We build 1U network switches, and a stopped fan now means opening the switch and taking it out of service.
We need a plug-in cooling module with two fans that a technician can change while the switch runs.

1. It slides into a bay 87 mm wide and 42 mm high; bays repeat every 100 mm. From 34 mm behind the chassis face, side ribs take 3 mm off each side above a height of 14 mm, to stop an upside-down module.
2. It fixes to two M3 threads in the chassis face, 47.5 mm either side of centre, 16 mm above the bay floor on the left and 26 mm on the right, placed within 0.2 mm.
3. It mates blind with a floating 2 x 4 plug, 3.0 mm pitch, centred 10.85 mm above the floor. Our receptacle must end 68.5 mm behind the chassis face, where 1 mm of travel is left. Parting takes up to 30 N.
4. It is changed by hand, without tools or loose parts. It weighs at most 200 g and stands at most 20 mm out of the chassis.
5. A 50 N pull at one side, even with the fixings left tight, must bend nothing for good.
6. Each fan has the standard 40 mm square face with holes at 32 mm centres, as on our other products. We make the fans ourselves.
7. Each fan moves 0.4 m³/min in free air, from outside into the switch.
8. The supply is 12 V: at most 0.8 A running and 2.5 A starting for the module. Report each fan's speed, the module's presence and its airflow direction. A stalled fan must not stop the other.
9. It runs without a break for five years, in air up to 60 °C.
10. A 5 mm probe must not reach the blades. Moulded plastics meet UL 94 V-0. Metalwork is earthed, and the outside face is black.
11. We need 50,000 a year, at a middle price.
12. We have presswork, moulding, die casting, machining, welding, painting, coil winding and electronics assembly, with suppliers for extrusions, springs, plating, bearings and fasteners.

---

**Forty millimetres of fan in a 42 mm bay**

The height decides the layout. A closed box with a 1 mm floor and lid round a 40 mm fan is 42 mm high, which leaves nothing to slide with. So I leave out both and hang the fans on the back of a front plate. The tray is then 41 mm high and 86 mm wide, with 0.5 mm of play a side.

Front, side cheeks and rails are one sheet. The cheeks stand full height to 31 mm behind the chassis face, then drop to rails 12 mm high, which pass under the bay's ribs. An upside-down tray brings its rails against those ribs. I depend on them: inverted, the fixings would miss their threads by only 1 mm.

A moulded tray would be lighter, but could not earth itself. I choose galvanised DX51D, 1 mm thick. Carrier and shelf hold about 8 cm³ of steel, or 64 g; 1.5 mm sheet would add 32 g and use up the mass allowance. Only the front is painted, so the rails stay bare. On paint, the handles and the front screws would have no sure earth. So the paint is masked 6.8 mm wide round their eight holes, a little more than the 6 mm feet and 6.3 mm heads, which then seat on zinc and not on the paint's edge.

The fan can be 20, 28 or 38 mm deep. At 38 mm, the screw heads behind it would reach back to 41.7 mm, which leaves the board under 15 of its 19.5 mm of depth. At 20 mm, I would lose 8 mm of a blade that is 15.7 mm long along the axis. I take 28 mm.

Behind the fans, a separate shelf is spot-welded between the rails. It sits 0.2 mm above their lower edges, so only the rails slide. The interface board stands on three standoffs, not in one line, because the connector pushes above the board and tries to tip it.

**Taking hold of it, and letting go**

Two bent 6 mm aluminium bars serve as handles, with 10 mm behind the grip. They reach 17 mm out of the chassis. Each is held by two M3 x 35 screws that come from behind, through the fan and the front, and enter the handle by 4.7 mm. The same screws hold the fan's outer corners, and thread-forming screws hold the inner ones.

The bad case is a pull with the fixings tight. A handle is 36.5 mm from centre and the threads 47.5 mm, so the nearer ear takes 50 × 84 / 95 = 44 N. The ear is 8 mm wide and 3.6 mm long between its root and the ferrule. The tight screw holds the ferrule flat, so even if one end of that strip carries the whole moment, it sees 44 × 3.6 / 1.33 = 119 MPa, against 140 MPa, which must be agreed with the mill, because the standard sets no least yield for DX51D. The handle itself sees at most 50 × 32 / 4 / 21.2 = 19 MPa.

Welded-on ears would be extra pieces to locate. I cut each ear out of its cheek instead, and it stays flat when the cheek is bent back. Neighbouring ears overlap sideways at 100 mm pitch, but at heights of 16 and 26 mm they pass with 2 mm between them.

Loose screws are ruled out, so each fixing is a captive unit: a cold-headed M3 screw pressed into a knurled aluminium knob, a spring, and a stainless ferrule flared into the ear. At rest the tip is flush with the ear's back. Pushed in by 5 mm, the head stops on the ferrule, so the clamp load bypasses the knob. Screw and knob float 0.25 mm each way to find the thread. The knob is 8 mm across and only 4 mm from the handle, so I add a cross recess for a screw that sticks.

**A fan that makes its flow**

The blades sweep the ring between radii of 12.5 and 18.4 mm, 573 mm², with a lead of 84 mm. At an estimated 13,000 rpm that is 0.62 m³/min. Taking off 30 percent for slip leaves 0.43. At 11,500 rpm it would be 0.38, so the motor has to reach its speed.

Five blades of 62 degrees each leave gaps in the 72-degree pitch, so the impeller leaves its mould straight along the axis. The tips clear the duct by 0.6 to 0.8 mm. Impeller and frame are PBT-GF30 V0, which the 60 °C air allows.

The front doubles as the guard. A separate wire guard would be another piece in front of each fan; piercing the grille costs a die station. A centre disc covers most of the hub, and one ring and seven swept spokes leave gaps of 4.3 mm at most. About 75 percent is open over the blades. With seven spokes and five blades, the blades do not all pass spokes together.

The rear needs a guard too, because the tray comes out of the switch with the blades still spinning. Struts alone would leave 7.8 mm between motor seat and duct. A ring 1 mm wide, moulded into the struts, splits that into two gaps of 3.4 mm. It covers about 15 percent of the open outlet, a loss that the 0.43 m³/min does not count.

The motor is brushless, with its rotor outside: a drawn steel cup lined with a four-pole ferrite ring, round a core of twelve electrical-steel sheets. The pole faces are shifted 0.15 mm sideways, so the air gap runs from 0.28 to 0.47 mm and the rotor parks off its dead point. The magnet is 11 mm long on a 6 mm core, because its rim must reach toward the Hall sensor on the driver board.

Sleeve bearings are cheaper, but five years without a stop in hot air asks a lot of their oil. I use two shielded 683 ball bearings in a brass tube moulded into the frame, with a spring to take out their play.

A coil pair holds about 6.7 m of 0.112 mm wire, near 12 ohm, so a fan starts at 1 A. The driver cuts off a stalled rotor and tries again, and each fan has its own resettable fuse.

**Making and building 50,000**

Carrier, shelf and laminations justify progressive dies, which ask for webs no narrower than the sheet is thick. A U-die then raises the cheeks. The mouldings need draft and even walls; the frame also needs slides for its side pockets. Ferrule, bushing, bearing tube and knob come off automatic lathes. The handles are bent soft, aged and anodised black, and only then faced, drilled and tapped, which leaves their feet and threads bare for the earth. The knobs are anodised black before their screws are pressed in. Bearings, magnets, clips, standard screws, pins, connectors and wire are bought.

The stator comes first: pins into the rear insulator, core and front insulator on, coils wound, driver board soldered. It is bonded over the frame's tube, and the leads slip in through a slit. Their plugs go on afterwards, as they are too thick to pass the ring at the frame's rear. The bearings follow. The rotor is balanced with putty in two planes, then goes in and is held by a clip.

The shelf is welded into the carrier, the front painted, and the thumbscrews flared into the ears. Fans and handles go on, then the board and plugs. The board covers the way to the lower handle screws, so it must come off first if a fan is replaced.

**Against the list**

- Bay: met, 86 x 41 mm in 87 x 42, or 86.15 over the label on one cheek, with the 12 mm rails under the ribs at 14.
- Chassis threads: met at nominal size, with 0.25 mm of float for their 0.2 mm. That leaves only 0.05 for the ears' own errors, so the fit is to be tested on the first batch. If it binds, the float must grow.
- Connector: met at nominal size; the nose ends at 68.5 mm and the ears stop the tray there, with 1 mm of travel left for errors. Parting isn't shown: its 30 N load the middle standoff with 30 × 9.65 / 9 = 32 N, and the shelf's bending under that must be calculated.
- By hand, no loose parts: both chassis fixings are captive; grip on the small knobs is to be tested, and if it fails, they must be longer.
- Mass and projection: met, 172 g of 200 and 17 mm of 20.
- 50 N pull: to be tested. Hand working gives 119 MPa of bending at the ear, which is a thin margin, and a pull away from the line between the staggered ears also twists them. At a handle's middle, 3.8 mm off that line, this makes about 137 MPa if both share the twist; further off it passes 140, so the carrier needs a steel with a higher guaranteed yield.
- Fan face: met, 40 mm square with holes at 32 mm.
- Flow: to be tested; 0.43 m³/min estimated without the rear ring, and short of 0.4 if the ring costs more than 7 percent or the fan only reaches 11,500 rpm. The blades would then need a longer lead.
- Current: starting met, 2 × 12 / 12 = 2 A of 2.5; running about 0.6 A of 0.8, to be tested.
- Signals: provided for on the eight contacts, to be tested. The driver chip's pin order and switching points must be checked with its data sheet before boards are ordered.
- Stalled fan: to be tested. If a transistor sticks on, the fuse trips only once the coils have heated it, and that fan is lost. Whether it trips before the insulation burns must be settled before release.
- Five years at 60 °C: to be tested. I estimate the winding at 98 °C, and a supply that drifts up to 13.8 V would take it to about 113 °C. PA6 bears only 100 °C for good, so the insulators are V-0 PA66, bought in a grade rated for 130 °C as an electrical insulator, which leaves room for 30 percent more heating than I estimate. The bearings' grease life at 13,000 rpm is still to be worked out with their maker.
- Probe: met for 5 mm, with gaps of 4.3 mm at most in the front and 3.4 mm at the fans' rear.
- V-0: our mouldings are in V-0 grades, whose rating must reach down to the insulators' 0.5 mm skirts; to be confirmed for the bought connectors.
- Earth: met for carrier, shelf, captive screws, handles with their screws, and the fans' front screws; to be tried for the knobs, whose black film the pressed-in screws must bite through. Missed for the motors' metal, which sits in plastic. Whether it needs earthing at 12 V is a question for the buyer; if it does, a path from each motor's tube and core through the frame to the carrier has to be worked out.
- Black face: met for the front plate, handles, knobs and airflow label, which is printed on black. The ferrules, the captive screws' heads and zinc rings about 0.4 mm wide round the handles' feet stay bright, with thinner ones round the front screws; whether they may is a question for the buyer. The knobs' lips are rolled in after anodising, so the lip, and the pressed-in screw's grip and earth contact, are to be tried with the film on.
- Volume and price: not costed; cycle times and piece cost at 50,000 a year are needed first.

Two small joints also need watching on the first batch: the screw's 1.8 mm seat in the knob, and the nylon round the terminal pins, which are 0.1 mm tight.

Still to be put into the model that follows:

- Before release: the earth path for the motors' metal, if the buyer asks for one.
- Before release: the stronger steel for the carrier.

design.py (build123d, millimetres) builds the pieces and their assembly, and ends with product, the parts list, where each made piece names the folder of its shop programs. Its other words: bodies: what moves as one, the first standing still; joins: how the copies of a body hold; joints: a tree, each at 0 in the pose drawn; stops: copies that meet at the end of a range; springs: their two ends; cables: drawn only; order: each copy with the way it comes from, and how far; show: about six seconds of the product at work; part_of: the larger machine; yearly: how many are made in a year; spec: the ratings, loads, sizes and flows of such a product. Part 1 of 2:

FILE: design.py
"""Hot-swap tray with two 40 mm fans for a 1U switch. Air enters at the grilles and leaves over the board."""
import math

from build123d import *


UP = (Align.CENTER, Align.CENTER, Align.MIN)
SIDES = (-1, 1)

# Sheet work; y = 0 is the back of the carrier's front
T, BEND_R, RELIEF = 1, 0.8, 1.1
BEND_OUT = BEND_R + T
WIDTH, HEIGHT = 86, 41  # fits a 1U bay, whose stops above the low rails keep out a tray that is upside down
EAR_X, EAR_W = 47.5, 8
EAR_Z = {-1: 16, 1: 26}  # staggered, so that the ears of two neighbouring trays pass each other
DISC_D, RING_D, WEB, GRILLE_D, GRILLE_FLATS, PAD_R = 23, 32, 1, 41.5, 37.4, 3.7
SPOKES, SPOKE = 7, ((11, 10), (16, 21), (22, 34))  # radius and angle along a spoke
CHEEK_Y, NOTCH_Y, RAIL_H, RAIL_Y, TIP_Y, TIP_L, TIP_ANGLE = 31, 10.3, 12, 56.5, 59.6, 2.5, 25
SHELF_Y, FLANGE_Y = (30, 58), (32, 54.5)
SHELF_Z, SHELF_PLAY, M3_CLEAR = 0.2, 0.1, 3.4  # the shelf stands clear of the bay, so that only the unbroken rails slide
WASHER_T, LOCK_T = 0.5, 0.8  # ISO 7089 and DIN 127 B
LABEL_T, ADHESIVE_T, FLOW_LABEL, TYPE_LABEL, TYPE_LABEL_AT = 0.1, 0.05, (14, 9), (18, 36), (19.5, 20.5)

# Handle
BAR_D, HANDLE_REACH, HANDLE_R = 6, 13, 9
M3, M3_PITCH, M3_CORE, HANDLE_TAP, HANDLE_DRILL = 3, 0.5, 2.5, 6, 7.5

# Thumbscrew; z runs outward from the front of the ear
KNOB_D, KNOB_Z, KNOB_L, KNURLS, KNURL_DEPTH, LIP, HEAD_D = 8, 6, 9, 26, 0.2, 0.5, 4.7
FERRULE_D = 5.4
SEAT_D, COLLAR_H, STROKE, SCREW_L, POINT = 6, 2.1, 5, 13, 0.5  # M3 x 0.5 into the chassis
FERRULE_FLANGE, FERRULE_BORE, SHANK_D, FLARE_D, LEDGE = 6.3, 4.4, 4.6, 5.4, 0.6
FLOAT = 0.25  # screw and knob shift so far each way to find the chassis' thread
FERRULE_HOLE, LIP_BORE, KNOB_BORE = (d + 2 * FLOAT for d in (M3, FERRULE_D, FERRULE_FLANGE))
FERRULE_L, COLLAR_D = KNOB_Z + 2 * LIP, SEAT_D + 0.1  # the screw's knurled collar bites into the knob
HEAD_Z, KNOB_TOP = FERRULE_L + STROKE, KNOB_Z + KNOB_L
RECESS = (3, 0.7, 1.7)  # cross recess: span, width, depth; straight wings
KNOB_SPRING = (4.2, 0.4)  # outside diameter, wire

# Fan frame: the standard 40 x 28 size. z runs from the outlet face to the inlet face
FAN, FAN_T, FAN_CORNER, HOLE_PITCH = 40, 28, 2.5, 32
HOLE_D, HOLE_WAIST, PILOT_HOLE, LEAD_IN = 3.5, 3.25, 2.4, 1  # two holes pass the handle screws, two take the front screws' thread
FAN_X, FAN_Z = 20.5, T + FAN / 2
INNER_X, OUTER_X, ROWS = FAN_X - HOLE_PITCH / 2, FAN_X + HOLE_PITCH / 2, (FAN_Z - HOLE_PITCH / 2, FAN_Z + HOLE_PITCH / 2)
FLANGE_T, POST_W, POST_STEP, DUCT_R, FLARE_R, FLARE_L = 4, 6.2, 0.2, 20.5, 21.7, 2.5
BORE_R, BORE_DRAFT, MOUTH_R, MOUTH_FLATS = 18.9, 0.2, 19.8, 38.3
WALL, STRUT_H, STRUT_W, SEAT_R, WELL_R, BOSS_R = 1.2, 3, 1.6, 12, 6, 5.6
GUARD_R = (15.4, 16.4)  # a ring in the struts keeps a 5 mm probe from the blades
CHANNEL_W, CHANNEL_H, SLIT_W, HOOK_X, HOOK_L, HOOK_T, HOOK_GAP = 3.8, 2.2, 1.5, -14, 1.6, 0.8, 1
LEAD_D, LEAD_X, LEAD_PITCH, WIRE_HOLE, HUB_LABEL_D = 1.1, -9.3, 1.8, 0.8, 15

# Motor
TUBE_D, TUBE_SEAT, TUBE_LAND, TUBE_Z = 8.5, 7.02, 6.2, (2.2, 18)  # the bearings slip in, with retaining compound
BEARING_BORE, BEARING_D, BEARING_W, BEARING_Z = 3, 7, 3, (TUBE_Z[0], 14)  # size 683ZZ, with both shields
SHAFT_D, SHAFT_Z, CLIP_D, CLIP_T = BEARING_BORE - 0.01, 0.6, 1.9, 0.5  # the spring slides the inner rings; groove to DIN 6799
DRIVER_D, DRIVER_T, DRIVER_Z = 23, 0.8, 5.5
KEY_W, KEY_H = 1.6, 0.6  # the frame's key turns the board's lead holes to the window
TERMINAL_D, TERMINAL_GRIP, TERMINAL_L, TERMINAL_R, TERMINAL_Z = 0.6, 0.1, 5.5, 6.4, DRIVER_Z - 0.5  # the pins set the board's Hall sensor to the poles
TERMINAL_ANGLES = (135, 45, 225)  # common return, first pair, second pair
HALL_R, HALL_ANGLE = 8.2, 315 - 8  # in the stray field inside the magnet's rim, 8 degrees before the slot between two poles
LAM_T, LAMS, STACK_Z = 0.5, 12, 11
STACK_H = LAMS * LAM_T
STATOR_BORE, YOKE_R, TOOTH_W, SHOE_R, STATOR_R, SLOT_W, POLE_SHIFT = 8.55, 5.5, 2.6, 8.1, 9.1, 1.6, 0.15
DIMPLE_D, DIMPLE_GRIP, DIMPLE_H, DIMPLE_R = 1, 0.02, 0.2, 6.8  # half-sheared: each sheet's pegs lock in the pits of the next
INS_T, INS_R, INS_COLLAR_R, POST_D, SLIP_BORE = 0.8, 8.8, 5.2, 1.6, TUBE_D + 0.2
SKIRT_T, SKIRT_PLAY, SKIRT_L, MOUTH_W = 0.5, 0.05, STACK_H / 2 - 0.1, SLOT_W - 0.4  # the skirts line the slots and overhang the shoes' tips
LINING = SKIRT_T + SKIRT_PLAY
COIL_BUILD, TURNS, COIL_WIRE = 1.7, 120, 0.112  # 11.7 ohm a pair
VOLTS, START_OHMS, RUN_OHMS = 12, 12, 39  # a fan as a load: a cold pair with fuse, diode and transistor; at speed, with its back EMF
PRELOAD_SPRING = (4.1, 0.35)  # outside diameter, wire

# Rotor; z = 0 is the outside of the cup's floor
ROTOR_Z = 22.5
CUP_D, CUP_T, CUP_H, CUP_R = 22.4, 0.5, 12.3, 1.5
MAGNET_D, MAGNET_BORE, MAGNET_H = CUP_D - 2 * CUP_T - 0.05, 18.8, 11
MAGNET_Z = STACK_Z + (STACK_H - MAGNET_H) / 2 - ROTOR_Z  # centred on the stack; its rim stands out of the hub, close over the Hall sensor
BUSH_D, BUSH_BORE, BUSH_H, SPIGOT_D = 7, 2.95, 3.3, 5
BUSH_BODY_D, BUSH_BODY_H = 6.4, 1.5  # under the knurled flange
RIVET_D, RIVET_BORE, RIVET_H, ANVIL_D = 6, 4.2, 0.35, 5.8  # a hollow rivet, clear of the shaft's seat; the hub leaves the bushing's end bare for the anvil
HUB_D, HUB_H, HUB_DRAFT, HUB_BOSS_R, TIP_R, BLADES = 25, 13.5, 0.32, 4.7, 18.4, 5
POCKETS, POCKET_R, POCKET_Z, RIB_T = 10, (4.9, 10.6), 2.5, 0.9  # for balancing putty; the second plane is the groove behind the cup's rim
BLADE = ((0, -12.2, 1.4), (21, -5.8, 2.2), (42, -1, 1.9), (62, 2.2, 1.2))  # angle, z, height from trailing to leading edge
HUB_TOP, SHAFT_TOP, PRELOAD_Z = BUSH_H + WALL, ROTOR_Z + BUSH_H, BEARING_Z[1] + BEARING_W
PRELOAD_L = ROTOR_Z - CUP_T - PRELOAD_Z

# Interface board
BOARD_W, BOARD_Y, BOARD_T = 77, (37, 56.5), 1.6
STANDOFF_D, STANDOFF_L, SCREW_HOLE, PIN_HOLE = 4.2, 4, 3.2, 1
STANDOFFS = ((-30, 50), (30, 50), (0, 41))  # the third takes the docking connector's moment
BOARD_TOP = SHELF_Z + STANDOFF_L + BOARD_T
DOCK_Y, DOCK_PITCH, DOCK_BODY, DOCK_NOSE = 52.5, 3, (12.6, 9.5, 7.8), 6.5  # 3.0 mm power connector, 2 x 4
DOCK_ROWS, DOCK_PEGS, PEG_D = (-1.5, -4.5), (4, 1.2), 2
HEADER_AT, HEADER_PITCH, HEADER_BASE = (17.5, 49.3), 2.54, 3.2  # 2.54 mm friction-lock header
PLUG = (8, 4.8, 12.7)
PIN = 0.64


def polar(r, angle):
    return r * math.cos(math.radians(angle)), r * math.sin(math.radians(angle))


def turned(*points):
    """A body of revolution about z, from its (radius, z) outline."""
    with BuildPart() as body:
        with BuildSketch(Plane.XZ):
            Polygon(*points, align=None)
        revolve(axis=Axis.Z)
    return body.part


def make_ring(outer, bore, height, z=0):
    return turned((bore / 2, z), (outer / 2, z), (outer / 2, z + height), (bore / 2, z + height))


def channel(width, height):
    """The section of a sheet with both sides bent up; its underside is at 0."""
    with BuildSketch() as section:
        with Locations((0, height)):
            RectangleRounded(width, 2 * height, BEND_OUT)
            RectangleRounded(width - 2 * T, 2 * (height - T), BEND_R, mode=Mode.SUBTRACT)
        Rectangle(width, height, align=(Align.CENTER, Align.MIN), mode=Mode.INTERSECT)
    return section.sketch


def bent_tab(angle, length):
    """The section of a bend and the leg after it: it leaves the origin along +x and turns toward +y."""
    with BuildSketch() as section:
        with BuildLine():
            arc = JernArc((0, 0), (1, 0), BEND_OUT, angle)
            inner = JernArc((0, T), (1, 0), BEND_R, angle)
            Polyline(arc @ 1, arc @ 1 + (arc % 1) * length, inner @ 1 + (arc % 1) * length, inner @ 1)
            Line((0, 0), (0, T))
        make_face()
    return section.sketch


def grille():
    with BuildSketch() as spoke:
        with BuildLine():
            path = ThreePointArc(*[polar(*p) for p in SPOKE])
        trace(path, WEB)
    with BuildSketch() as openings:
        Circle(GRILLE_D / 2)
        Rectangle(GRILLE_FLATS, GRILLE_FLATS, mode=Mode.INTERSECT)
        Circle((RING_D + WEB) / 2, mode=Mode.SUBTRACT)
        Circle((RING_D - WEB) / 2)
        Circle(DISC_D / 2, mode=Mode.SUBTRACT)
        with GridLocations(HOLE_PITCH, HOLE_PITCH, 2, 2):
            Circle(PAD_R, mode=Mode.SUBTRACT)
        with PolarLocations(0, SPOKES):
            add(spoke.sketch, mode=Mode.SUBTRACT)
        offset(amount=-T / 2, kind=Kind.INTERSECTION)
        offset(amount=T / 2)
    return openings.sketch


def make_carrier():
    """Front, cheeks and rails are one sheet. Each ear is cut out of its cheek, and stays flat when that is bent back."""
    flat = WIDTH / 2 - BEND_OUT
    with BuildPart() as carrier:
        with BuildSketch(), Locations((0, -T)):
            add(channel(WIDTH, RAIL_Y + T))
        extrude(amount=HEIGHT)
        for side in SIDES:
            with BuildSketch(Plane((side * WIDTH / 2, RAIL_Y, RAIL_H / 2), (0, 1, 0), (0, 0, side))):
                add(bent_tab(TIP_ANGLE, TIP_L))  # lead-in for the bay
            extrude(amount=RAIL_H / 2, both=True)
        with BuildSketch(Plane.YZ) as cheek:
            Polygon((-T, 0), (TIP_Y, 0), (TIP_Y, RAIL_H), (CHEEK_Y, RAIL_H), (CHEEK_Y, HEIGHT), (-T, HEIGHT), align=None)
            fillet(cheek.vertices().filter_by(lambda v: v.X > RAIL_Y or (v.X == CHEEK_Y and v.Y == HEIGHT)), 2 * T)
            fillet(cheek.vertices().filter_by(lambda v: v.X == CHEEK_Y and v.Y == RAIL_H), T / 2)
        extrude(amount=WIDTH, both=True, mode=Mode.INTERSECT)
        for side in SIDES:
            with BuildSketch(Plane.YZ.offset(side * flat)), Locations((0, EAR_Z[side])):
                SlotOverall(2 * NOTCH_Y, EAR_W + 2 * RELIEF)
            extrude(amount=side * BEND_OUT, mode=Mode.SUBTRACT)
            with BuildSketch(Plane.XZ):
                SlotCenterPoint((side * (flat + 1), EAR_Z[side]), (side * EAR_X, EAR_Z[side]), EAR_W)
            extrude(amount=T)
        with BuildSketch(Plane.XZ):
            with Locations(*[(side * FAN_X, FAN_Z) for side in SIDES]):
                add(grille())
                with GridLocations(HOLE_PITCH, HOLE_PITCH, 2, 2):
                    Circle(M3_CLEAR / 2)
            with Locations(*[(side * flat, EAR_Z[side]) for side in SIDES]), GridLocations(0, EAR_W + RELIEF, 1, 2):
                Circle(RELIEF / 2)
        extrude(amount=T, mode=Mode.SUBTRACT)
        with Locations(*[Location((side * EAR_X, 0, EAR_Z[side]), (-90, 0, 0)) for side in SIDES]):
            CounterSinkHole(SHANK_D / 2, FLARE_D / 2, T, counter_sink_angle=90)
    return carrier.part


def make_shelf():
    width = WIDTH - 2 * (T + SHELF_PLAY)
    with BuildPart() as shelf:
        with BuildSketch(), Locations((0, sum(SHELF_Y) / 2)):
            RectangleRounded(width - 2 * BEND_OUT, SHELF_Y[1] - SHELF_Y[0], T)
        extrude(amount=T)
        with BuildSketch(Plane.XZ.offset(-FLANGE_Y[1])):
            add(channel(width, RAIL_H - SHELF_Z))
        extrude(amount=FLANGE_Y[1] - FLANGE_Y[0])
        fillet(shelf.edges().filter_by(Axis.X).group_by(Axis.Z)[-1], T / 2)
        with Locations(*STANDOFFS):
            Hole(STANDOFF_D / 2)
    return shelf.part


def make_handle():
    half = HOLE_PITCH / 2
    with BuildPart() as handle:
        with BuildLine(Plane.XZ):
            FilletPolyline((-half, 0), (-half, HANDLE_REACH), (half, HANDLE_REACH), (half, 0), radius=HANDLE_R)
        with BuildSketch():
            with Locations((-half, 0)):
                Circle(BAR_D / 2)
        sweep()
        with GridLocations(HOLE_PITCH, 0, 2, 1):
            Cylinder(M3 / 2, HANDLE_TAP, align=UP, mode=Mode.SUBTRACT)
            Cylinder(M3_CORE / 2, HANDLE_DRILL, align=UP, mode=Mode.SUBTRACT)
    return handle.part


def make_label(size):
    with BuildPart() as label:
        with BuildSketch():
            RectangleRounded(*size, 1)
        extrude(amount=LABEL_T)
    return label.part


def make_hub_label():
    with BuildPart() as label:
        Cylinder(HUB_LABEL_D / 2, LABEL_T, align=UP)
    return label.part


def make_ferrule():
    flare = (FLARE_D - SHANK_D) / 2
    return turned((FERRULE_HOLE / 2 + flare, -T), (FLARE_D / 2, -T), (SHANK_D / 2, flare - T), (SHANK_D / 2, 0), (FERRULE_D / 2, 0),
                  (FERRULE_D / 2, FERRULE_L - LIP), (FERRULE_FLANGE / 2, FERRULE_L - LIP), (FERRULE_FLANGE / 2, FERRULE_L), (FERRULE_BORE / 2, FERRULE_L),
                  (FERRULE_BORE / 2, LEDGE), (FERRULE_HOLE / 2, LEDGE), (FERRULE_HOLE / 2, flare - T))


def knurl():
    """The corners of the knob's section: its straight knurl is drawn into the bar."""
    root = KNOB_D / 2 - KNURL_DEPTH
    return [polar(r, 360 / KNURLS * (k + step)) for k in range(KNURLS) for r, step in ((root + 0.02, 0), (KNOB_D / 2, 0.35), (KNOB_D / 2, 0.65))]


def make_knob(skirt=None):
    """skirt: the length of the straight skirt before it is rolled in to a lip."""
    root, lip_r, knurl_z = KNOB_D / 2 - KNURL_DEPTH, LIP_BORE / 2, KNOB_Z + 3 * LIP
    end = [(lip_r, KNOB_Z + LIP), (lip_r, KNOB_Z), (root - LIP, KNOB_Z), (root, KNOB_Z + LIP)]
    if skirt:
        end = [(KNOB_BORE / 2, KNOB_Z + LIP - skirt), (root, KNOB_Z + LIP - skirt)]
    with BuildPart() as knob:
        with BuildSketch():
            Polygon(*knurl(), align=None)
        extrude(amount=KNOB_TOP)
        add(turned((KNOB_BORE / 2, KNOB_Z + LIP), *end, (root, knurl_z - KNURL_DEPTH), (root + 1, knurl_z - KNURL_DEPTH + 1), (root + 1, KNOB_TOP - 1.15),
                   (KNOB_D / 2 - 0.4, KNOB_TOP), (HEAD_D / 2 + 0.05, KNOB_TOP), (HEAD_D / 2 + 0.05, HEAD_Z + COLLAR_H),
                   (SEAT_D / 2, HEAD_Z + COLLAR_H), (SEAT_D / 2, HEAD_Z + 0.3), (KNOB_BORE / 2, HEAD_Z + 0.1)), mode=Mode.INTERSECT)
    return knob.part


def cross(span, width):
    with BuildSketch() as recess:
        Rectangle(span, width)
        Rectangle(width, span)
        Rectangle(span / 2.4, span / 2.4, rotation=45)
    return recess.sketch


def make_captive_screw():
    tip, collar = HEAD_Z - SCREW_L, COLLAR_D / 2
    with BuildPart() as screw:
        add(turned((0, tip), (M3 / 2 - POINT, tip), (M3 / 2, tip + POINT), (M3 / 2, HEAD_Z), (collar, HEAD_Z), (collar, HEAD_Z + COLLAR_H),
                   (HEAD_D / 2, HEAD_Z + COLLAR_H), (HEAD_D / 2, KNOB_TOP), (0, KNOB_TOP)))
        fillet(screw.edges().group_by(Axis.Z)[-1], 0.2)
        with BuildSketch(Plane.XY.offset(KNOB_TOP)):
            add(cross(*RECESS[:2]))
        extrude(amount=-RECESS[2], mode=Mode.SUBTRACT)
    return screw.part


def make_spring(outer, wire, length):
    return make_ring(outer, outer - 2 * wire, length)

def make_frame():
    low, high, well_z = FLANGE_T, FAN_T - FLANGE_T, TUBE_Z[0]
    with BuildPart() as pockets:
        add(turned((DUCT_R, low + FLARE_L), (FLARE_R, low), (FAN, low - 0.4), (FAN, high + 0.4), (FLARE_R, high), (DUCT_R, high - FLARE_L)))
        with BuildSketch():  # corner posts, a step below the flanges
            with PolarLocations(0, 2, 45, 180):
                Rectangle(2 * FAN, POST_W)
            RectangleRounded(FAN - 2 * POST_STEP, FAN - 2 * POST_STEP, FAN_CORNER, mode=Mode.INTERSECT)
        extrude(amount=FAN_T, mode=Mode.SUBTRACT)
    with BuildPart() as duct:
        add(turned((0, 0), (MOUTH_R, 0), (BORE_R, STRUT_H), (BORE_R + BORE_DRAFT, FAN_T - STRUT_H), (MOUTH_R, FAN_T), (0, FAN_T)))
        Box(MOUTH_FLATS, MOUTH_FLATS, FAN_T, align=UP, mode=Mode.INTERSECT)
    with BuildPart() as frame:
        with BuildSketch():
            RectangleRounded(FAN, FAN, FAN_CORNER)
        extrude(amount=FAN_T)
        add([pockets.part, duct.part], mode=Mode.SUBTRACT)
        with Locations((HOLE_PITCH / 2, 0)), GridLocations(0, HOLE_PITCH, 1, 2):
            add(turned((0, 0), (HOLE_D / 2, 0), (HOLE_WAIST / 2, FAN_T / 2), (HOLE_D / 2, FAN_T), (0, FAN_T)), mode=Mode.SUBTRACT)
        with Locations((-HOLE_PITCH / 2, 0)), GridLocations(0, HOLE_PITCH, 1, 2):
            add(turned((0, 0), (HOLE_D / 2, 0), (PILOT_HOLE / 2 - 0.06, FAN_T / 2), (PILOT_HOLE / 2 + 0.06, FAN_T - LEAD_IN), (M3 / 2 + 0.1, FAN_T),
                       (0, FAN_T)), mode=Mode.SUBTRACT)
        add(turned((WELL_R, 0), (SEAT_R, 0), (SEAT_R, STRUT_H), (SEAT_R - WALL, STRUT_H), (SEAT_R - WALL, WALL), (WELL_R + WALL, WALL),
                   (WELL_R + WALL, well_z + WALL), (BOSS_R, well_z + WALL), (BOSS_R, DRIVER_Z), (TUBE_D / 2, DRIVER_Z),
                   (TUBE_D / 2, well_z), (WELL_R, well_z)))  # motor seat, with a well for the clip
        with BuildSketch():
            Circle(GUARD_R[1])
            Circle(GUARD_R[0], mode=Mode.SUBTRACT)
            Rectangle(FAN - 1, STRUT_W)
            Rectangle(STRUT_W, FAN - 1)
            Rectangle((FAN - 1) / 2, CHANNEL_W + 2, align=(Align.MAX, Align.CENTER))
            Circle(SEAT_R - WALL / 2, mode=Mode.SUBTRACT)
        extrude(amount=STRUT_H)
        with BuildSketch():  # channel for the leads, in the wide strut
            with Locations(((LEAD_X - BORE_R + 0.5) / 2, 0)):
                Rectangle(BORE_R + LEAD_X - 0.5, CHANNEL_W)
            with Locations((LEAD_X, 0)):
                Rectangle(2.4, 2 * LEAD_PITCH + 1.4)
        extrude(amount=CHANNEL_H, mode=Mode.SUBTRACT)
        with Locations((LEAD_X, 0)):  # the soldered harness slips into its window sideways
            Box(SLIT_W, SEAT_R - 3, STRUT_H, align=(Align.CENTER, Align.MIN, Align.MIN), mode=Mode.SUBTRACT)
        with Locations((HOOK_X, -CHANNEL_W / 2)):  # and is pressed past a hook into the channel
            Box(HOOK_L, CHANNEL_W, STRUT_H, align=(Align.CENTER, Align.MIN, Align.MIN), mode=Mode.SUBTRACT)
            Box(HOOK_L, CHANNEL_W - HOOK_GAP, HOOK_T, align=(Align.CENTER, Align.MIN, Align.MIN))
        with BuildSketch(Plane.XY.offset(DRIVER_Z)):
            Rectangle(BOSS_R - 0.3, KEY_W, align=(Align.MAX, Align.CENTER))
            Circle(TUBE_D / 2, mode=Mode.SUBTRACT)
        extrude(amount=KEY_H)
    return frame.part


def make_tube():
    low, high = TUBE_Z
    seat, land, outer, shoulder = TUBE_SEAT / 2, TUBE_LAND / 2, TUBE_D / 2, BEARING_Z[0] + BEARING_W
    return turned((seat + 0.15, low), (outer, low), (outer, high - 0.2), (outer - 0.2, high), (seat + 0.15, high), (seat, high - 0.15),
                  (seat, BEARING_Z[1]), (land, BEARING_Z[1]), (land, shoulder), (seat, shoulder), (seat, low + 0.15))


def make_shaft():
    with BuildPart() as shaft:
        with Locations((0, 0, SHAFT_Z)):
            Cylinder(SHAFT_D / 2, SHAFT_TOP - SHAFT_Z, align=UP)
        chamfer(shaft.edges().filter_by(GeomType.CIRCLE), 0.25)
        add(make_ring(SHAFT_D, CLIP_D, CLIP_T + 0.05, BEARING_Z[0] - CLIP_T), mode=Mode.SUBTRACT)
    return shaft.part

def make_bushing(tail=None):
    """tail: how far the spigot stands out of the cup before it is rolled out."""
    with BuildPart() as bushing:
        add(make_ring(BUSH_D, BUSH_BORE, BUSH_H - BUSH_BODY_H, BUSH_BODY_H))
        add(make_ring(BUSH_BODY_D, BUSH_BORE, BUSH_BODY_H))
        add(make_ring(SPIGOT_D, BUSH_BORE, -CUP_T))
        add(make_ring(SPIGOT_D if tail else RIVET_D, RIVET_BORE, -(tail or RIVET_H), -CUP_T))
    return bushing.part


def make_cup():
    with BuildPart() as cup:
        with BuildSketch():
            Circle(CUP_D / 2)
        extrude(amount=-CUP_H)
        fillet(cup.edges().group_by(Axis.Z)[-1], CUP_R + CUP_T)
        offset(amount=-CUP_T, openings=cup.faces().sort_by(Axis.Z)[0])
        Hole(SPIGOT_D / 2)
    return cup.part


def blade_loft(rows):
    """A helical body through radial sections, each given by its angle and its lowest and highest z."""
    root = HUB_D / 2 - 0.7
    with BuildPart() as blade:
        for angle, low, high in rows:
            with BuildSketch(Plane.XZ.rotated((0, 0, angle))):
                with Locations((root, low)):
                    Rectangle(TIP_R + 1 - root, high - low, align=Align.MIN)
        loft()
    return blade.part


def under_blades():
    """The room under the blades, where the hub's draft runs the other way."""
    rows = [(angle, -HUB_H - 1, z) for angle, z, _ in BLADE]
    one = blade_loft(rows) + blade_loft([rows[-1], (rows[-1][0] + 6, -HUB_H - 1, -HUB_H - 0.5)])
    return [place * one for place in PolarLocations(0, BLADES)]


def make_impeller():
    hub_r, cup_r, under = HUB_D / 2, CUP_D / 2, POCKET_Z - WALL
    blade = blade_loft([(angle, z - h / 2, z + h / 2) for angle, z, h in BLADE])
    widening = turned((0, -HUB_H), (hub_r + 0.05, -HUB_H), (hub_r + 0.05 + HUB_DRAFT, HUB_TOP), (0, HUB_TOP))
    with BuildPart() as impeller:
        add(turned((0, -HUB_H), (hub_r, -HUB_H), (hub_r - HUB_DRAFT, HUB_TOP), (0, HUB_TOP)))
        fillet(impeller.edges().group_by(Axis.Z)[-1], 1.5)
        add([room & widening for room in under_blades()])
        with PolarLocations(0, BLADES):
            add(blade)
        Cylinder(TIP_R, 2 * FAN_T, mode=Mode.INTERSECT)
        add(turned((0, -HUB_H), (cup_r + 0.25, -HUB_H), (cup_r + 0.08, under - 0.6), (cup_r - 0.5, under), (HUB_BOSS_R + 0.4, under), (HUB_BOSS_R, under - 0.4),
                   (HUB_BOSS_R, 0), (ANVIL_D / 2, 0), (ANVIL_D / 2, HUB_TOP), (0, HUB_TOP)), mode=Mode.SUBTRACT)
        add(make_bushing(), mode=Mode.SUBTRACT)
        with BuildSketch(Plane.XY.offset(POCKET_Z)) as pockets:
            Circle(POCKET_R[1])
            Circle(POCKET_R[0], mode=Mode.SUBTRACT)
            with PolarLocations(0, POCKETS // 2, 0, 180):
                Rectangle(HUB_D, RIB_T, mode=Mode.SUBTRACT)
            fillet(pockets.vertices(), 0.5)
        extrude(amount=HUB_TOP, mode=Mode.SUBTRACT)
    return impeller.part


def make_putty(radii, z, height, start, arc):
    """A dab that balances the rotor; the balancing machine gives each rotor's own angle and weight."""
    with BuildPart() as putty:
        with BuildSketch(Plane.XZ.rotated((0, 0, start))), Locations((radii[0], z)):
            Rectangle(radii[1] - radii[0], height, align=Align.MIN)
        revolve(axis=Axis.Z, revolution_arc=arc)
    return putty.part


def slots(lining):
    """The four winding slots, inside a lining so thick."""
    with BuildSketch() as room:
        Circle(SHOE_R - lining)
        Circle(YOKE_R + lining, mode=Mode.SUBTRACT)
        with PolarLocations(0, 2, 0, 180):
            Rectangle(FAN, TOOTH_W + 2 * lining, mode=Mode.SUBTRACT)
        fillet(room.vertices(), 0.25)
    return room.sketch


def mouths(width):
    with BuildSketch() as gaps, PolarLocations(SHOE_R, 4, 45):
        Rectangle(SHOE_R - YOKE_R, width)
    return gaps.sketch


def stator_outline():
    """Each pole face is shifted sideways, so that the rotor parks off its dead point."""
    with BuildSketch() as pole:
        with Locations((0, POLE_SHIFT)):
            Circle(STATOR_R - POLE_SHIFT / 2)
        Rectangle(FAN, FAN, rotation=-45, align=Align.MIN, mode=Mode.INTERSECT)
    with BuildSketch() as outline:
        with PolarLocations(0, 4):
            add(pole.sketch)
        add([slots(0), mouths(SLOT_W)], mode=Mode.SUBTRACT)
        fillet(outline.vertices().filter_by(lambda v: min(abs(v.X), abs(v.Y)) > SHOE_R / 2), 0.25)
        Circle(STATOR_BORE / 2, mode=Mode.SUBTRACT)
    return outline.sketch


def make_lamination():
    with BuildPart() as lamination:
        extrude(stator_outline(), LAM_T)
        with PolarLocations(DIMPLE_R, 4):
            add(make_ring(DIMPLE_D + DIMPLE_GRIP, 0, -DIMPLE_H))
            add(make_ring(DIMPLE_D, 0, -DIMPLE_H, LAM_T), mode=Mode.SUBTRACT)
    return lamination.part


def make_insulator(rear):
    """Half a bobbin: z = 0 lies on the stack, and the skirts reach to its middle.
    The rear one stands on the board, carries the terminal pins, and takes the stack's pegs, so that the stack fits one way up."""
    way, bore, collar, wall = -1 if rear else 1, SLIP_BORE / 2, STACK_Z - DRIVER_Z - DRIVER_T, INS_T + COIL_BUILD
    inner, outer = YOKE_R + LINING - 0.05, SHOE_R - LINING + 0.05
    hub = [(INS_COLLAR_R + 0.1, wall), (INS_COLLAR_R, collar), (bore + 0.05, collar)] if rear else [(INS_COLLAR_R, wall), (INS_COLLAR_R, INS_T), (bore, INS_T)]
    section = [(bore, 0), (YOKE_R, 0), (YOKE_R, -SKIRT_L), (SHOE_R, -SKIRT_L), (SHOE_R, 0), (INS_R, 0), (INS_R, wall), (outer, wall), (outer, INS_T),
               (inner, INS_T), (inner, wall), *hub]
    with BuildPart() as insulator:
        add(turned(*[(r, way * z) for r, z in section]))
        with BuildSketch():
            Circle(STATOR_R)
            add(slots(SKIRT_PLAY), mode=Mode.SUBTRACT)
        extrude(amount=-way * SKIRT_L, mode=Mode.SUBTRACT)
        with BuildSketch():
            add([slots(LINING), mouths(MOUTH_W)])
        extrude(amount=STACK_H, both=True, mode=Mode.SUBTRACT)
        if rear:
            with Locations(*[polar(TERMINAL_R, angle) for angle in TERMINAL_ANGLES]):
                add(make_ring(POST_D, 0, -wall))
                add(make_ring(TERMINAL_D - TERMINAL_GRIP, 0, TERMINAL_L, TERMINAL_Z - STACK_Z), mode=Mode.SUBTRACT)
            with PolarLocations(DIMPLE_R, 4):
                add(make_ring(DIMPLE_D + 0.2, 0, -DIMPLE_H - 0.1), mode=Mode.SUBTRACT)
    return insulator.part


def make_winding():
    """Four coils, wound the same way round. Opposite ones work as a pair; both pairs share their return. The ends are wrapped on the three pins."""
    arm, high, strand = TOOTH_W + 2 * LINING, STACK_H + 2 * INS_T, COIL_WIRE
    link_r, link_z, wrap_z = SHOE_R - LINING - 2 * strand, STACK_Z - INS_T - COIL_BUILD / 2, STACK_Z - INS_T - COIL_BUILD - 0.6
    with BuildPart() as coil:
        with BuildSketch(Plane.YZ), Locations((0, STACK_Z + STACK_H / 2)):
            RectangleRounded(arm + 2 * COIL_BUILD, high + 2 * COIL_BUILD, COIL_BUILD)
            Rectangle(arm, high, mode=Mode.SUBTRACT)
        extrude(amount=SHOE_R)
        add(make_ring(2 * (SHOE_R - LINING - 0.03), 2 * (YOKE_R + LINING + 0.03), FAN_T), mode=Mode.INTERSECT)
    with BuildPart() as end:
        with BuildLine(Plane.XZ):
            FilletPolyline((link_r, link_z), (link_r, wrap_z), (TERMINAL_R + TERMINAL_D / 2 + strand / 2, wrap_z), radius=0.3)
        with BuildSketch(Plane.XY.offset(link_z)), Locations((link_r, 0)):
            Circle(strand / 2)
        sweep()
        with Locations((TERMINAL_R, 0)):
            add(make_ring(TERMINAL_D + 2 * strand, TERMINAL_D, 1, wrap_z - 0.5))
    with BuildPart() as winding:
        with PolarLocations(0, 4):
            add(coil.part)
        with BuildSketch(Plane.XZ), Locations((link_r, link_z)):  # from coil to coil
            Circle(strand)
        revolve(axis=Axis.Z, revolution_arc=270)
        add([end.part.rotate(Axis.Z, angle) for angle in TERMINAL_ANGLES])
    return winding.part


def make_driver_board():
    with BuildPart() as board:
        with BuildSketch():
            Circle(DRIVER_D / 2)
            Circle(SLIP_BORE / 2, mode=Mode.SUBTRACT)
            with Locations((-SLIP_BORE / 2, 0)):
                RectangleRounded(2.4, KEY_W + 0.3, 0.5, mode=Mode.SUBTRACT)
            with Locations(*[polar(TERMINAL_R, angle) for angle in TERMINAL_ANGLES], *[(LEAD_X, k * LEAD_PITCH) for k in (-1, 0, 1)]):
                Circle(WIRE_HOLE / 2, mode=Mode.SUBTRACT)
        extrude(amount=DRIVER_T)
    return board.part


def make_interface_board():
    with BuildPart() as board:
        with BuildSketch():
            with Locations((0, sum(BOARD_Y) / 2)):
                Rectangle(BOARD_W, BOARD_Y[1] - BOARD_Y[0])
            with Locations(*STANDOFFS):
                Circle(SCREW_HOLE / 2, mode=Mode.SUBTRACT)
            for side in SIDES:
                with Locations((side * DOCK_PEGS[0], DOCK_Y + DOCK_PEGS[1])):
                    Circle(PEG_D / 2, mode=Mode.SUBTRACT)
                with Locations((side * HEADER_AT[0], HEADER_AT[1])), GridLocations(HEADER_PITCH, 0, 3, 1):
                    Circle(PIN_HOLE / 2, mode=Mode.SUBTRACT)
            with Locations(*[(0, DOCK_Y + row) for row in DOCK_ROWS]), GridLocations(DOCK_PITCH, 0, 4, 1):
                Circle(PIN_HOLE / 2, mode=Mode.SUBTRACT)
        extrude(amount=BOARD_T)
    return board.part


# Bought parts


def make_dock():
    width, length, height = DOCK_BODY
    middle, tail = height - DOCK_PITCH + 0.25, -BOARD_T - 1.4
    with BuildPart() as dock:
        Box(width, length, height, align=(Align.CENTER, Align.MIN, Align.MIN))
        with Locations((0, 0, height)):  # the comb that guides the tails stands a step lower
            Box(width, 3, 1.2, mode=Mode.SUBTRACT)
        with BuildSketch(Plane.XZ.offset(-length)):
            with Locations((0, middle)), GridLocations(DOCK_PITCH, DOCK_PITCH, 4, 2):
                Rectangle(2.5, 2.5)
                Rectangle(1.3, 1.3, mode=Mode.SUBTRACT)
        extrude(amount=-DOCK_NOSE)
        with Locations((0, 0, middle)), GridLocations(DOCK_PITCH, 0, 4, 1):
            Box(0.9, 2, height, mode=Mode.SUBTRACT)
        for row, z in zip(DOCK_ROWS, (middle - DOCK_PITCH / 2, middle + DOCK_PITCH / 2)):
            with Locations((0, row, z)), GridLocations(DOCK_PITCH, 0, 4, 1):
                Box(PIN, 1.5 - row, PIN, align=(Align.CENTER, Align.MIN, Align.MAX))
                Box(PIN, PIN, z - tail, align=(Align.CENTER, Align.CENTER, Align.MAX))
        with Locations(*[(side * DOCK_PEGS[0], DOCK_PEGS[1], tail) for side in SIDES]):
            Cylinder(PEG_D / 2, -tail, align=UP)
    return dock.part


def make_header():
    width, depth, _ = PLUG
    with BuildPart() as header:
        Box(width, depth, HEADER_BASE, align=UP)
        with Locations((0, depth / 2, 0)):
            Box(width, 1, 11.7, align=(Align.CENTER, Align.MIN, Align.MIN))  # friction wall
        with Locations((0, 0, -BOARD_T - 1.4)), GridLocations(HEADER_PITCH, 0, 3, 1):
            Box(PIN, PIN, 13.7, align=UP)
    return header.part


def make_plug():
    width, depth, height = PLUG
    with BuildPart() as plug:
        Box(width, depth, height, align=UP)
        with GridLocations(HEADER_PITCH, 0, 3, 1):
            Box(PIN - 0.04, PIN - 0.04, 8, align=UP, mode=Mode.SUBTRACT)  # sprung contacts
        with Locations((0, 0, height)), GridLocations(HEADER_PITCH, 0, 3, 1):
            Box(1.9, 3.4, 7, mode=Mode.SUBTRACT)
        with Locations((0, -depth / 2, height - 4)), GridLocations(HEADER_PITCH, 0, 3, 1):
            Box(1.2, 0.6, 4, mode=Mode.SUBTRACT)  # windows for the contacts' barbs
    return plug.part


def make_pan_screw(length, head_d=5.6, head_h=2.4):
    span, depth = 0.65 * head_d, 0.8 * head_h
    with BuildPart() as recess:  # its wings taper
        extrude(cross(head_d, 0.14 * head_d), head_h)
        add(turned((0, head_h - depth), (span / 6, head_h - depth), (span / 2, head_h), (0, head_h)), mode=Mode.INTERSECT)
    with BuildPart() as screw:
        Cylinder(head_d / 2, head_h, align=UP)
        fillet(screw.edges().group_by(Axis.Z)[-1], head_h / 2)
        add(turned((0, 0), (0, -length), (M3 / 2 - 0.4, -length), (M3 / 2, 0.4 - length), (M3 / 2, 0)))
        add(recess.part, mode=Mode.SUBTRACT)
    return screw.part


def make_lock_washer():
    with BuildPart() as washer:
        add(make_ring(6.2, 3.6, LOCK_T))
        with Locations(Location((3.1, 0, LOCK_T / 2), (30, 0, 0))):
            Box(3.1, 0.25, 3, mode=Mode.SUBTRACT)
    return washer.part


def make_outer_ring():
    with BuildPart() as ring:
        add(make_ring(BEARING_D, 6, BEARING_W))
        add(make_ring(6, 4.4, BEARING_W - 0.6, 0.3))  # shields
        add(make_ring(4.4, 3.75, 0.96, 1.02))  # balls
    return ring.part


def make_inner_ring():
    with BuildPart() as ring:
        add(make_ring(4.3, BEARING_BORE, BEARING_W))
        add(make_ring(4.3, 3.7, 1, 1), mode=Mode.SUBTRACT)  # raceway
    return ring.part


def make_clip():
    with BuildPart() as clip:
        add(make_ring(4.5, CLIP_D, CLIP_T))
        with BuildSketch():
            Polygon((0, -0.8), (1, -0.8), (2.5, -1.3), (2.5, 1.3), (1, 0.8), (0, 0.8), align=None)
        extrude(amount=CLIP_T, mode=Mode.SUBTRACT)
    return clip.part


FORWARD, BACKWARD = (90, 0, 0), (-90, 0, 0)  # a piece's z toward the front, or the rear
FANS = [Location((side * FAN_X, FAN_T, FAN_Z), FORWARD) * Rot(0, 0, turn) for side, turn in zip(SIDES, (180, 0))]  # leads and pilot holes face the middle
EARS = [Location((side * EAR_X, -T, EAR_Z[side]), FORWARD) for side in SIDES]
POSTS = [Pos(*at) for at in STANDOFFS]
HEADERS = [Pos(side * HEADER_AT[0], HEADER_AT[1], BOARD_TOP) for side in SIDES]
SEATS = [Location((side * OUTER_X, FAN_T, z), BACKWARD) for side in SIDES for z in ROWS]
ROTORS = [fan * Pos(0, 0, ROTOR_Z) for fan in FANS]

if __name__ == "__main__":
    frame, tube, impeller, bushing, cup, shaft = make_frame(), make_tube(), make_impeller(), make_bushing(), make_cup(), make_shaft()
    lamination, winding, driver = make_lamination(), make_winding(), make_driver_board()
    rear_insulator, front_insulator, terminal = make_insulator(rear=True), make_insulator(rear=False), make_ring(TERMINAL_D, 0, TERMINAL_L)
    knob, ferrule, captive, handle = make_knob(), make_ferrule(), make_captive_screw(), make_handle()
    front_screw, long_screw, board_screw = make_pan_screw(10, 6.3, 1.9), make_pan_screw(35), make_pan_screw(6)
    washer, lock_washer = make_ring(7, 3.2, WASHER_T), make_lock_washer()
    assembly = Compound(children=[
        make_carrier(),  # Carrier-1
        Pos(0, 0, SHELF_Z) * make_shelf(),  # Shelf-1
        *[Pos(side * OUTER_X, -T, FAN_Z) * Rot(90, 0, 90) * handle for side in SIDES],  # Handle
        *[Location((side * INNER_X, -T, z), FORWARD) * front_screw for side in SIDES for z in ROWS],  # Front screw
        *[seat * Pos(0, 0, WASHER_T + LOCK_T) * long_screw for seat in SEATS],  # Handle screw
        *[seat * Pos(0, 0, WASHER_T) * lock_washer for seat in SEATS],  # Lock washer
        *[seat * washer for seat in SEATS],  # Washer
        *[ear * ferrule for ear in EARS],  # Ferrule
        *[ear * knob for ear in EARS],  # Knob
        *[ear * captive for ear in EARS],  # Captive screw
        *[ear * Pos(0, 0, LEDGE) * make_spring(*KNOB_SPRING, HEAD_Z - LEDGE) for ear in EARS],  # Knob spring
        *[fan * frame for fan in FANS],  # Fan frame
        *[fan * tube for fan in FANS],  # Bearing tube
        *[fan * Pos(0, 0, z) * make_outer_ring() for fan in FANS for z in BEARING_Z],  # Bearing outer ring
        *[fan * Pos(0, 0, z) * make_inner_ring() for fan in FANS for z in BEARING_Z],  # Bearing inner ring
        *[fan * Pos(0, 0, DRIVER_Z) * driver for fan in FANS],  # Driver board
        *[fan * Pos(0, 0, STACK_Z + k * LAM_T) * lamination for fan in FANS for k in range(LAMS)],  # Lamination
        *[fan * Pos(0, 0, STACK_Z) * rear_insulator for fan in FANS],  # Rear insulator

        *[fan * Pos(0, 0, STACK_Z + STACK_H) * front_insulator for fan in FANS],  # Front insulator
        *[fan * Pos(*polar(TERMINAL_R, angle), TERMINAL_Z) * terminal for fan in FANS for angle in TERMINAL_ANGLES],  # Terminal pin
        *[fan * winding for fan in FANS],  # Winding
        *[rotor * impeller for rotor in ROTORS],  # Impeller
        *[rotor * bushing for rotor in ROTORS],  # Bushing
        *[rotor * cup for rotor in ROTORS],  # Rotor cup
        *[rotor * make_ring(MAGNET_D, MAGNET_BORE, MAGNET_H, MAGNET_Z) for rotor in ROTORS],  # Magnet
        *[rotor * make_putty((POCKET_R[1] - 2, POCKET_R[1]), POCKET_Z, 1.5, 6, 24) for rotor in ROTORS],  # Hub putty
        *[rotor * make_putty((MAGNET_D / 2, CUP_D / 2 + 0.24), -HUB_H, HUB_H - CUP_H - 0.2, 150, 60) for rotor in ROTORS],  # Rim putty
        *[fan * shaft for fan in FANS],  # Shaft
        *[fan * Pos(0, 0, PRELOAD_Z) * make_spring(*PRELOAD_SPRING, PRELOAD_L) for fan in FANS],  # Preload spring
        *[fan * Pos(0, 0, BEARING_Z[0] - CLIP_T) * make_clip() for fan in FANS],  # Clip
        *[fan * Pos(0, 0, -LABEL_T) * make_hub_label() for fan in FANS],  # Hub label
        *[post * Pos(0, 0, SHELF_Z) * make_ring(STANDOFF_D, M3, STANDOFF_L) for post in POSTS],  # Standoff
        Pos(0, 0, BOARD_TOP - BOARD_T) * make_interface_board(),  # Interface board-1
        *[post * Pos(0, 0, BOARD_TOP) * washer for post in POSTS],  # Washer
        *[post * Pos(0, 0, BOARD_TOP + WASHER_T) * lock_washer for post in POSTS],  # Lock washer
        *[post * Pos(0, 0, BOARD_TOP + WASHER_T + LOCK_T) * board_screw for post in POSTS],  # Board screw
        Pos(0, DOCK_Y, BOARD_TOP) * make_dock(),  # Docking connector-1
        *[place * make_header() for place in HEADERS],  # Fan header
        *[place * Pos(0, 0, HEADER_BASE) * make_plug() for place in HEADERS],  # Fan plug
        Location((-FAN_X, -T, FAN_Z), FORWARD) * make_label(FLOW_LABEL),  # Airflow label-1
        Plane.YZ.offset(WIDTH / 2 + ADHESIVE_T).location * Pos(*TYPE_LABEL_AT) * make_label(TYPE_LABEL),  # Type label-1
    ])


def made(folder, material, finish, **more):
    return {"folder": folder, "material": material, "finish": finish, **more}


def both(*names):
    return [f"{name}-{n}" for name in names for n in (1, 2)]


def copies(name, first, last):
    return [f"{name}-{n}" for n in range(first, last + 1)]


def put(*names, way=None, travel=40, **more):
    return {"put": list(names), **({"from": way, "travel": travel} if way else {}), **more}


def in_fan(n, *point):
    return list((FANS[n - 1] * Pos(*point)).position)


FRONT, REAR, ABOVE, BELOW = [0, -1, 0], [0, 1, 0], [0, 0, 1], [0, 0, -1]


def to_middle(n):
    """The way along x from fan n's axis to its lead channel."""
    return -SIDES[n - 1]


def stack(n):
    return copies("Lamination", (n - 1) * LAMS + 1, n * LAMS)


def terminals(n):
    return copies("Terminal pin", 3 * n - 2, 3 * n)


def fan_joins(n):
    tube, shaft, winding = f"Bearing tube-{n}", f"Shaft-{n}", f"Winding-{n}"
    return [[f"Fan frame-{n}", tube, "overmould"], [f"Impeller-{n}", f"Bushing-{n}", "overmould"], [f"Bushing-{n}", f"Rotor cup-{n}", "stake"],
            [shaft, f"Bushing-{n}", "press"], [f"Magnet-{n}", f"Rotor cup-{n}", "glue"], [f"Clip-{n}", shaft, "snap"], [f"Hub label-{n}", f"Fan frame-{n}", "glue"],
            *[[f"{plane} putty-{n}", f"Impeller-{n}", "glue"] for plane in ("Hub", "Rim")],
            *[[f"Bearing outer ring-{k}", tube, "glue"] for k in (2 * n - 1, 2 * n)], *[[winding, f"{end} insulator-{n}", "tie"] for end in ("Rear", "Front")],
            *[[pin, other, how] for pin in terminals(n) for other, how in ((f"Rear insulator-{n}", "press"), (winding, "solder"), (f"Driver board-{n}", "solder"))],
            *[[*sheets, "press"] for sheets in zip(stack(n), stack(n)[1:])], *[[sheet, tube, "glue"] for sheet in stack(n)]]

def fan_steps(n):
    rear, front = 2 * n - 1, 2 * n
    return [{"group": f"stack {n}", "steps": [put(stack(n)[0]), *[put(sheet, way=FRONT) for sheet in stack(n)[1:]]]},  # in the die
            {"group": f"stator {n}", "steps": [put(f"Rear insulator-{n}"), put(*terminals(n), way=REAR), put(f"@stack {n}", way=FRONT), put(f"Front insulator-{n}", way=FRONT),
                                               put(f"Winding-{n}", in_place="wound"), put(f"Driver board-{n}", way=REAR)]},
            {"group": f"rotor {n}", "steps": [put(f"Bushing-{n}"), put(f"Impeller-{n}", way=FRONT), put(f"Rotor cup-{n}", way=REAR), put(f"Shaft-{n}", way=REAR),
                                              put(f"Magnet-{n}", way=REAR), put(f"Hub putty-{n}", way=FRONT), put(f"Rim putty-{n}", way=REAR),  # balanced in two planes to G6.3
                                              put(f"Preload spring-{n}", way=REAR)]},
            {"group": f"fan {n}", "steps": [put(f"Bearing tube-{n}"), put(f"Fan frame-{n}", way=REAR), put(f"@stator {n}", way=FRONT),
                                            put(f"Bearing outer ring-{rear}", f"Bearing inner ring-{rear}", way=REAR),
                                            put(f"Bearing outer ring-{front}", f"Bearing inner ring-{front}", way=FRONT), put(f"@rotor {n}", way=FRONT),
                                            put(f"Clip-{n}", path=[[3.3 * to_middle(n), 0, 0], [0, 10, 0]]), put(f"Hub label-{n}", way=REAR)]}]


def lead(n, k, colour):
    """From the driver board, under the strut's hook, and in a loop down into the plug. The left fan's leads first double back behind the strut."""
    x, y, top = (HEADERS[n - 1] * Pos(k * HEADER_PITCH, -0.5, HEADER_BASE + PLUG[2])).position
    run, along = k * (LEAD_D + 0.1), [to_middle(n), 0, 0]
    back = [["tray", [x + 1, FAN_T + 8 + run, FAN_Z - 3 - run], [-1, 0, 0]], ["tray", [x - 4.5, y - 7, top - 1.5], [0, 0.8, 0.6]]] if n == 1 else []
    return {"d": LEAD_D, "finish": f"{colour} plastic", "through": [
        ["tray", in_fan(n, LEAD_X, k * LEAD_PITCH, DRIVER_Z), REAR], ["tray", in_fan(n, 0.5 - SEAT_R, run, 1.5), along],
        ["tray", in_fan(n, HOOK_X - 1, run, 1.5), along], ["tray", in_fan(n, HOOK_X - 3, run, -2), REAR], *back,
        ["tray", [x - 3, y - 3, top + 1.8], [0.6, 0.7, 0.3]], ["tray", [x, y, top - 0.5], BELOW], ["tray", [x, y, top - 3.5], BELOW]]}


BEARING = {"bought": "BEARING 683"}  # shielded, 3 x 7 x 3
PUTTY = {"bought": "epoxy balancing putty", "material": "resin", "finish": "blue plastic", "grams": 0.025}
TIGHT = 360 * STROKE / M3_PITCH
product = {
    "name": "Dual fan tray",
    "yearly": 50000,
    "part_of": "1U network switch",
    "pieces": {
        "Carrier": made("carrier", "galvanised steel DX51D", "#2e2d30 paint"),  # only the front is painted, and masked 6.8 mm wide round its eight screw holes; the cheeks stay bare and earth the tray
        "Shelf": made("shelf", "galvanised steel DX51D", "zinc steel"),
        "Handle": made("handle", "aluminium 6063-T6", "#2e2d30 paint"),  # black anodised, shown in the front's colour; feet and threads are cut bare afterwards
        "Ferrule": made("ferrule", "stainless steel 304", "stainless steel", set=True),
        "Knob": made("knob", "aluminium 6061-T4", "#2e2d30 paint", set=True),  # black anodised, shown in the front's colour
        "Captive screw": made("captive_screw", "cold-heading steel C10C", "nickel"),
        "Knob spring": made("knob_spring", "stainless steel 304", "stainless steel"),
        "Fan frame": made("fan_frame", "PBT-GF30 V0", "#2c2c30 plastic"),
        "Bearing tube": made("bearing_tube", "brass C360", "brass"),
        "Impeller": made("impeller", "PBT-GF30 V0", "black plastic"),
        "Bushing": made("bushing", "brass C260", "brass", set=True),
        "Rotor cup": made("rotor_cup", "steel DC01", "zinc steel"),
        "Shaft": made("shaft", "stainless steel 420", "stainless steel"),
        "Preload spring": made("preload_spring", "spring steel", "steel"),
        "Lamination": made("lamination", "electrical steel M400-50A", "steel"),  # the strip comes insulated on both faces
        "Rear insulator": made("rear_insulator", "PA66 V0", "black plastic"),  # both in a grade rated for 130 C
        "Front insulator": made("front_insulator", "PA66 V0", "black plastic"),
        "Driver board": made("driver_board", "FR4", "green plastic"),
        "Interface board": made("interface_board", "FR4", "green plastic"),
        "Airflow label": made("airflow_label", "PET", "black plastic"),  # printed in white
        "Type label": made("type_label", "PET", "white plastic"),
        "Hub label": made("hub_label", "PET", "white plastic"),
        "Winding": {"bought": f"enamelled copper wire {COIL_WIRE} mm, class F, 4 x {TURNS} turns", "material": "copper", "finish": "copper", "grams": 1.2},
        "Terminal pin": {"bought": "tinned brass bobbin pin 0.6 x 5.5", "material": "brass", "finish": "tin", "grams": 0.013},
        "Hub putty": PUTTY,
        "Rim putty": PUTTY,
        "Magnet": {"bought": "bonded ferrite ring magnet 21.35 x 18.8 x 11, four poles, 0.24 T", "material": "ferrite", "finish": "dark grey plastic", "grams": 3.3},
        "Bearing outer ring": BEARING,
        "Bearing inner ring": BEARING,
        "Clip": {"bought": "DIN6799 1.9"},
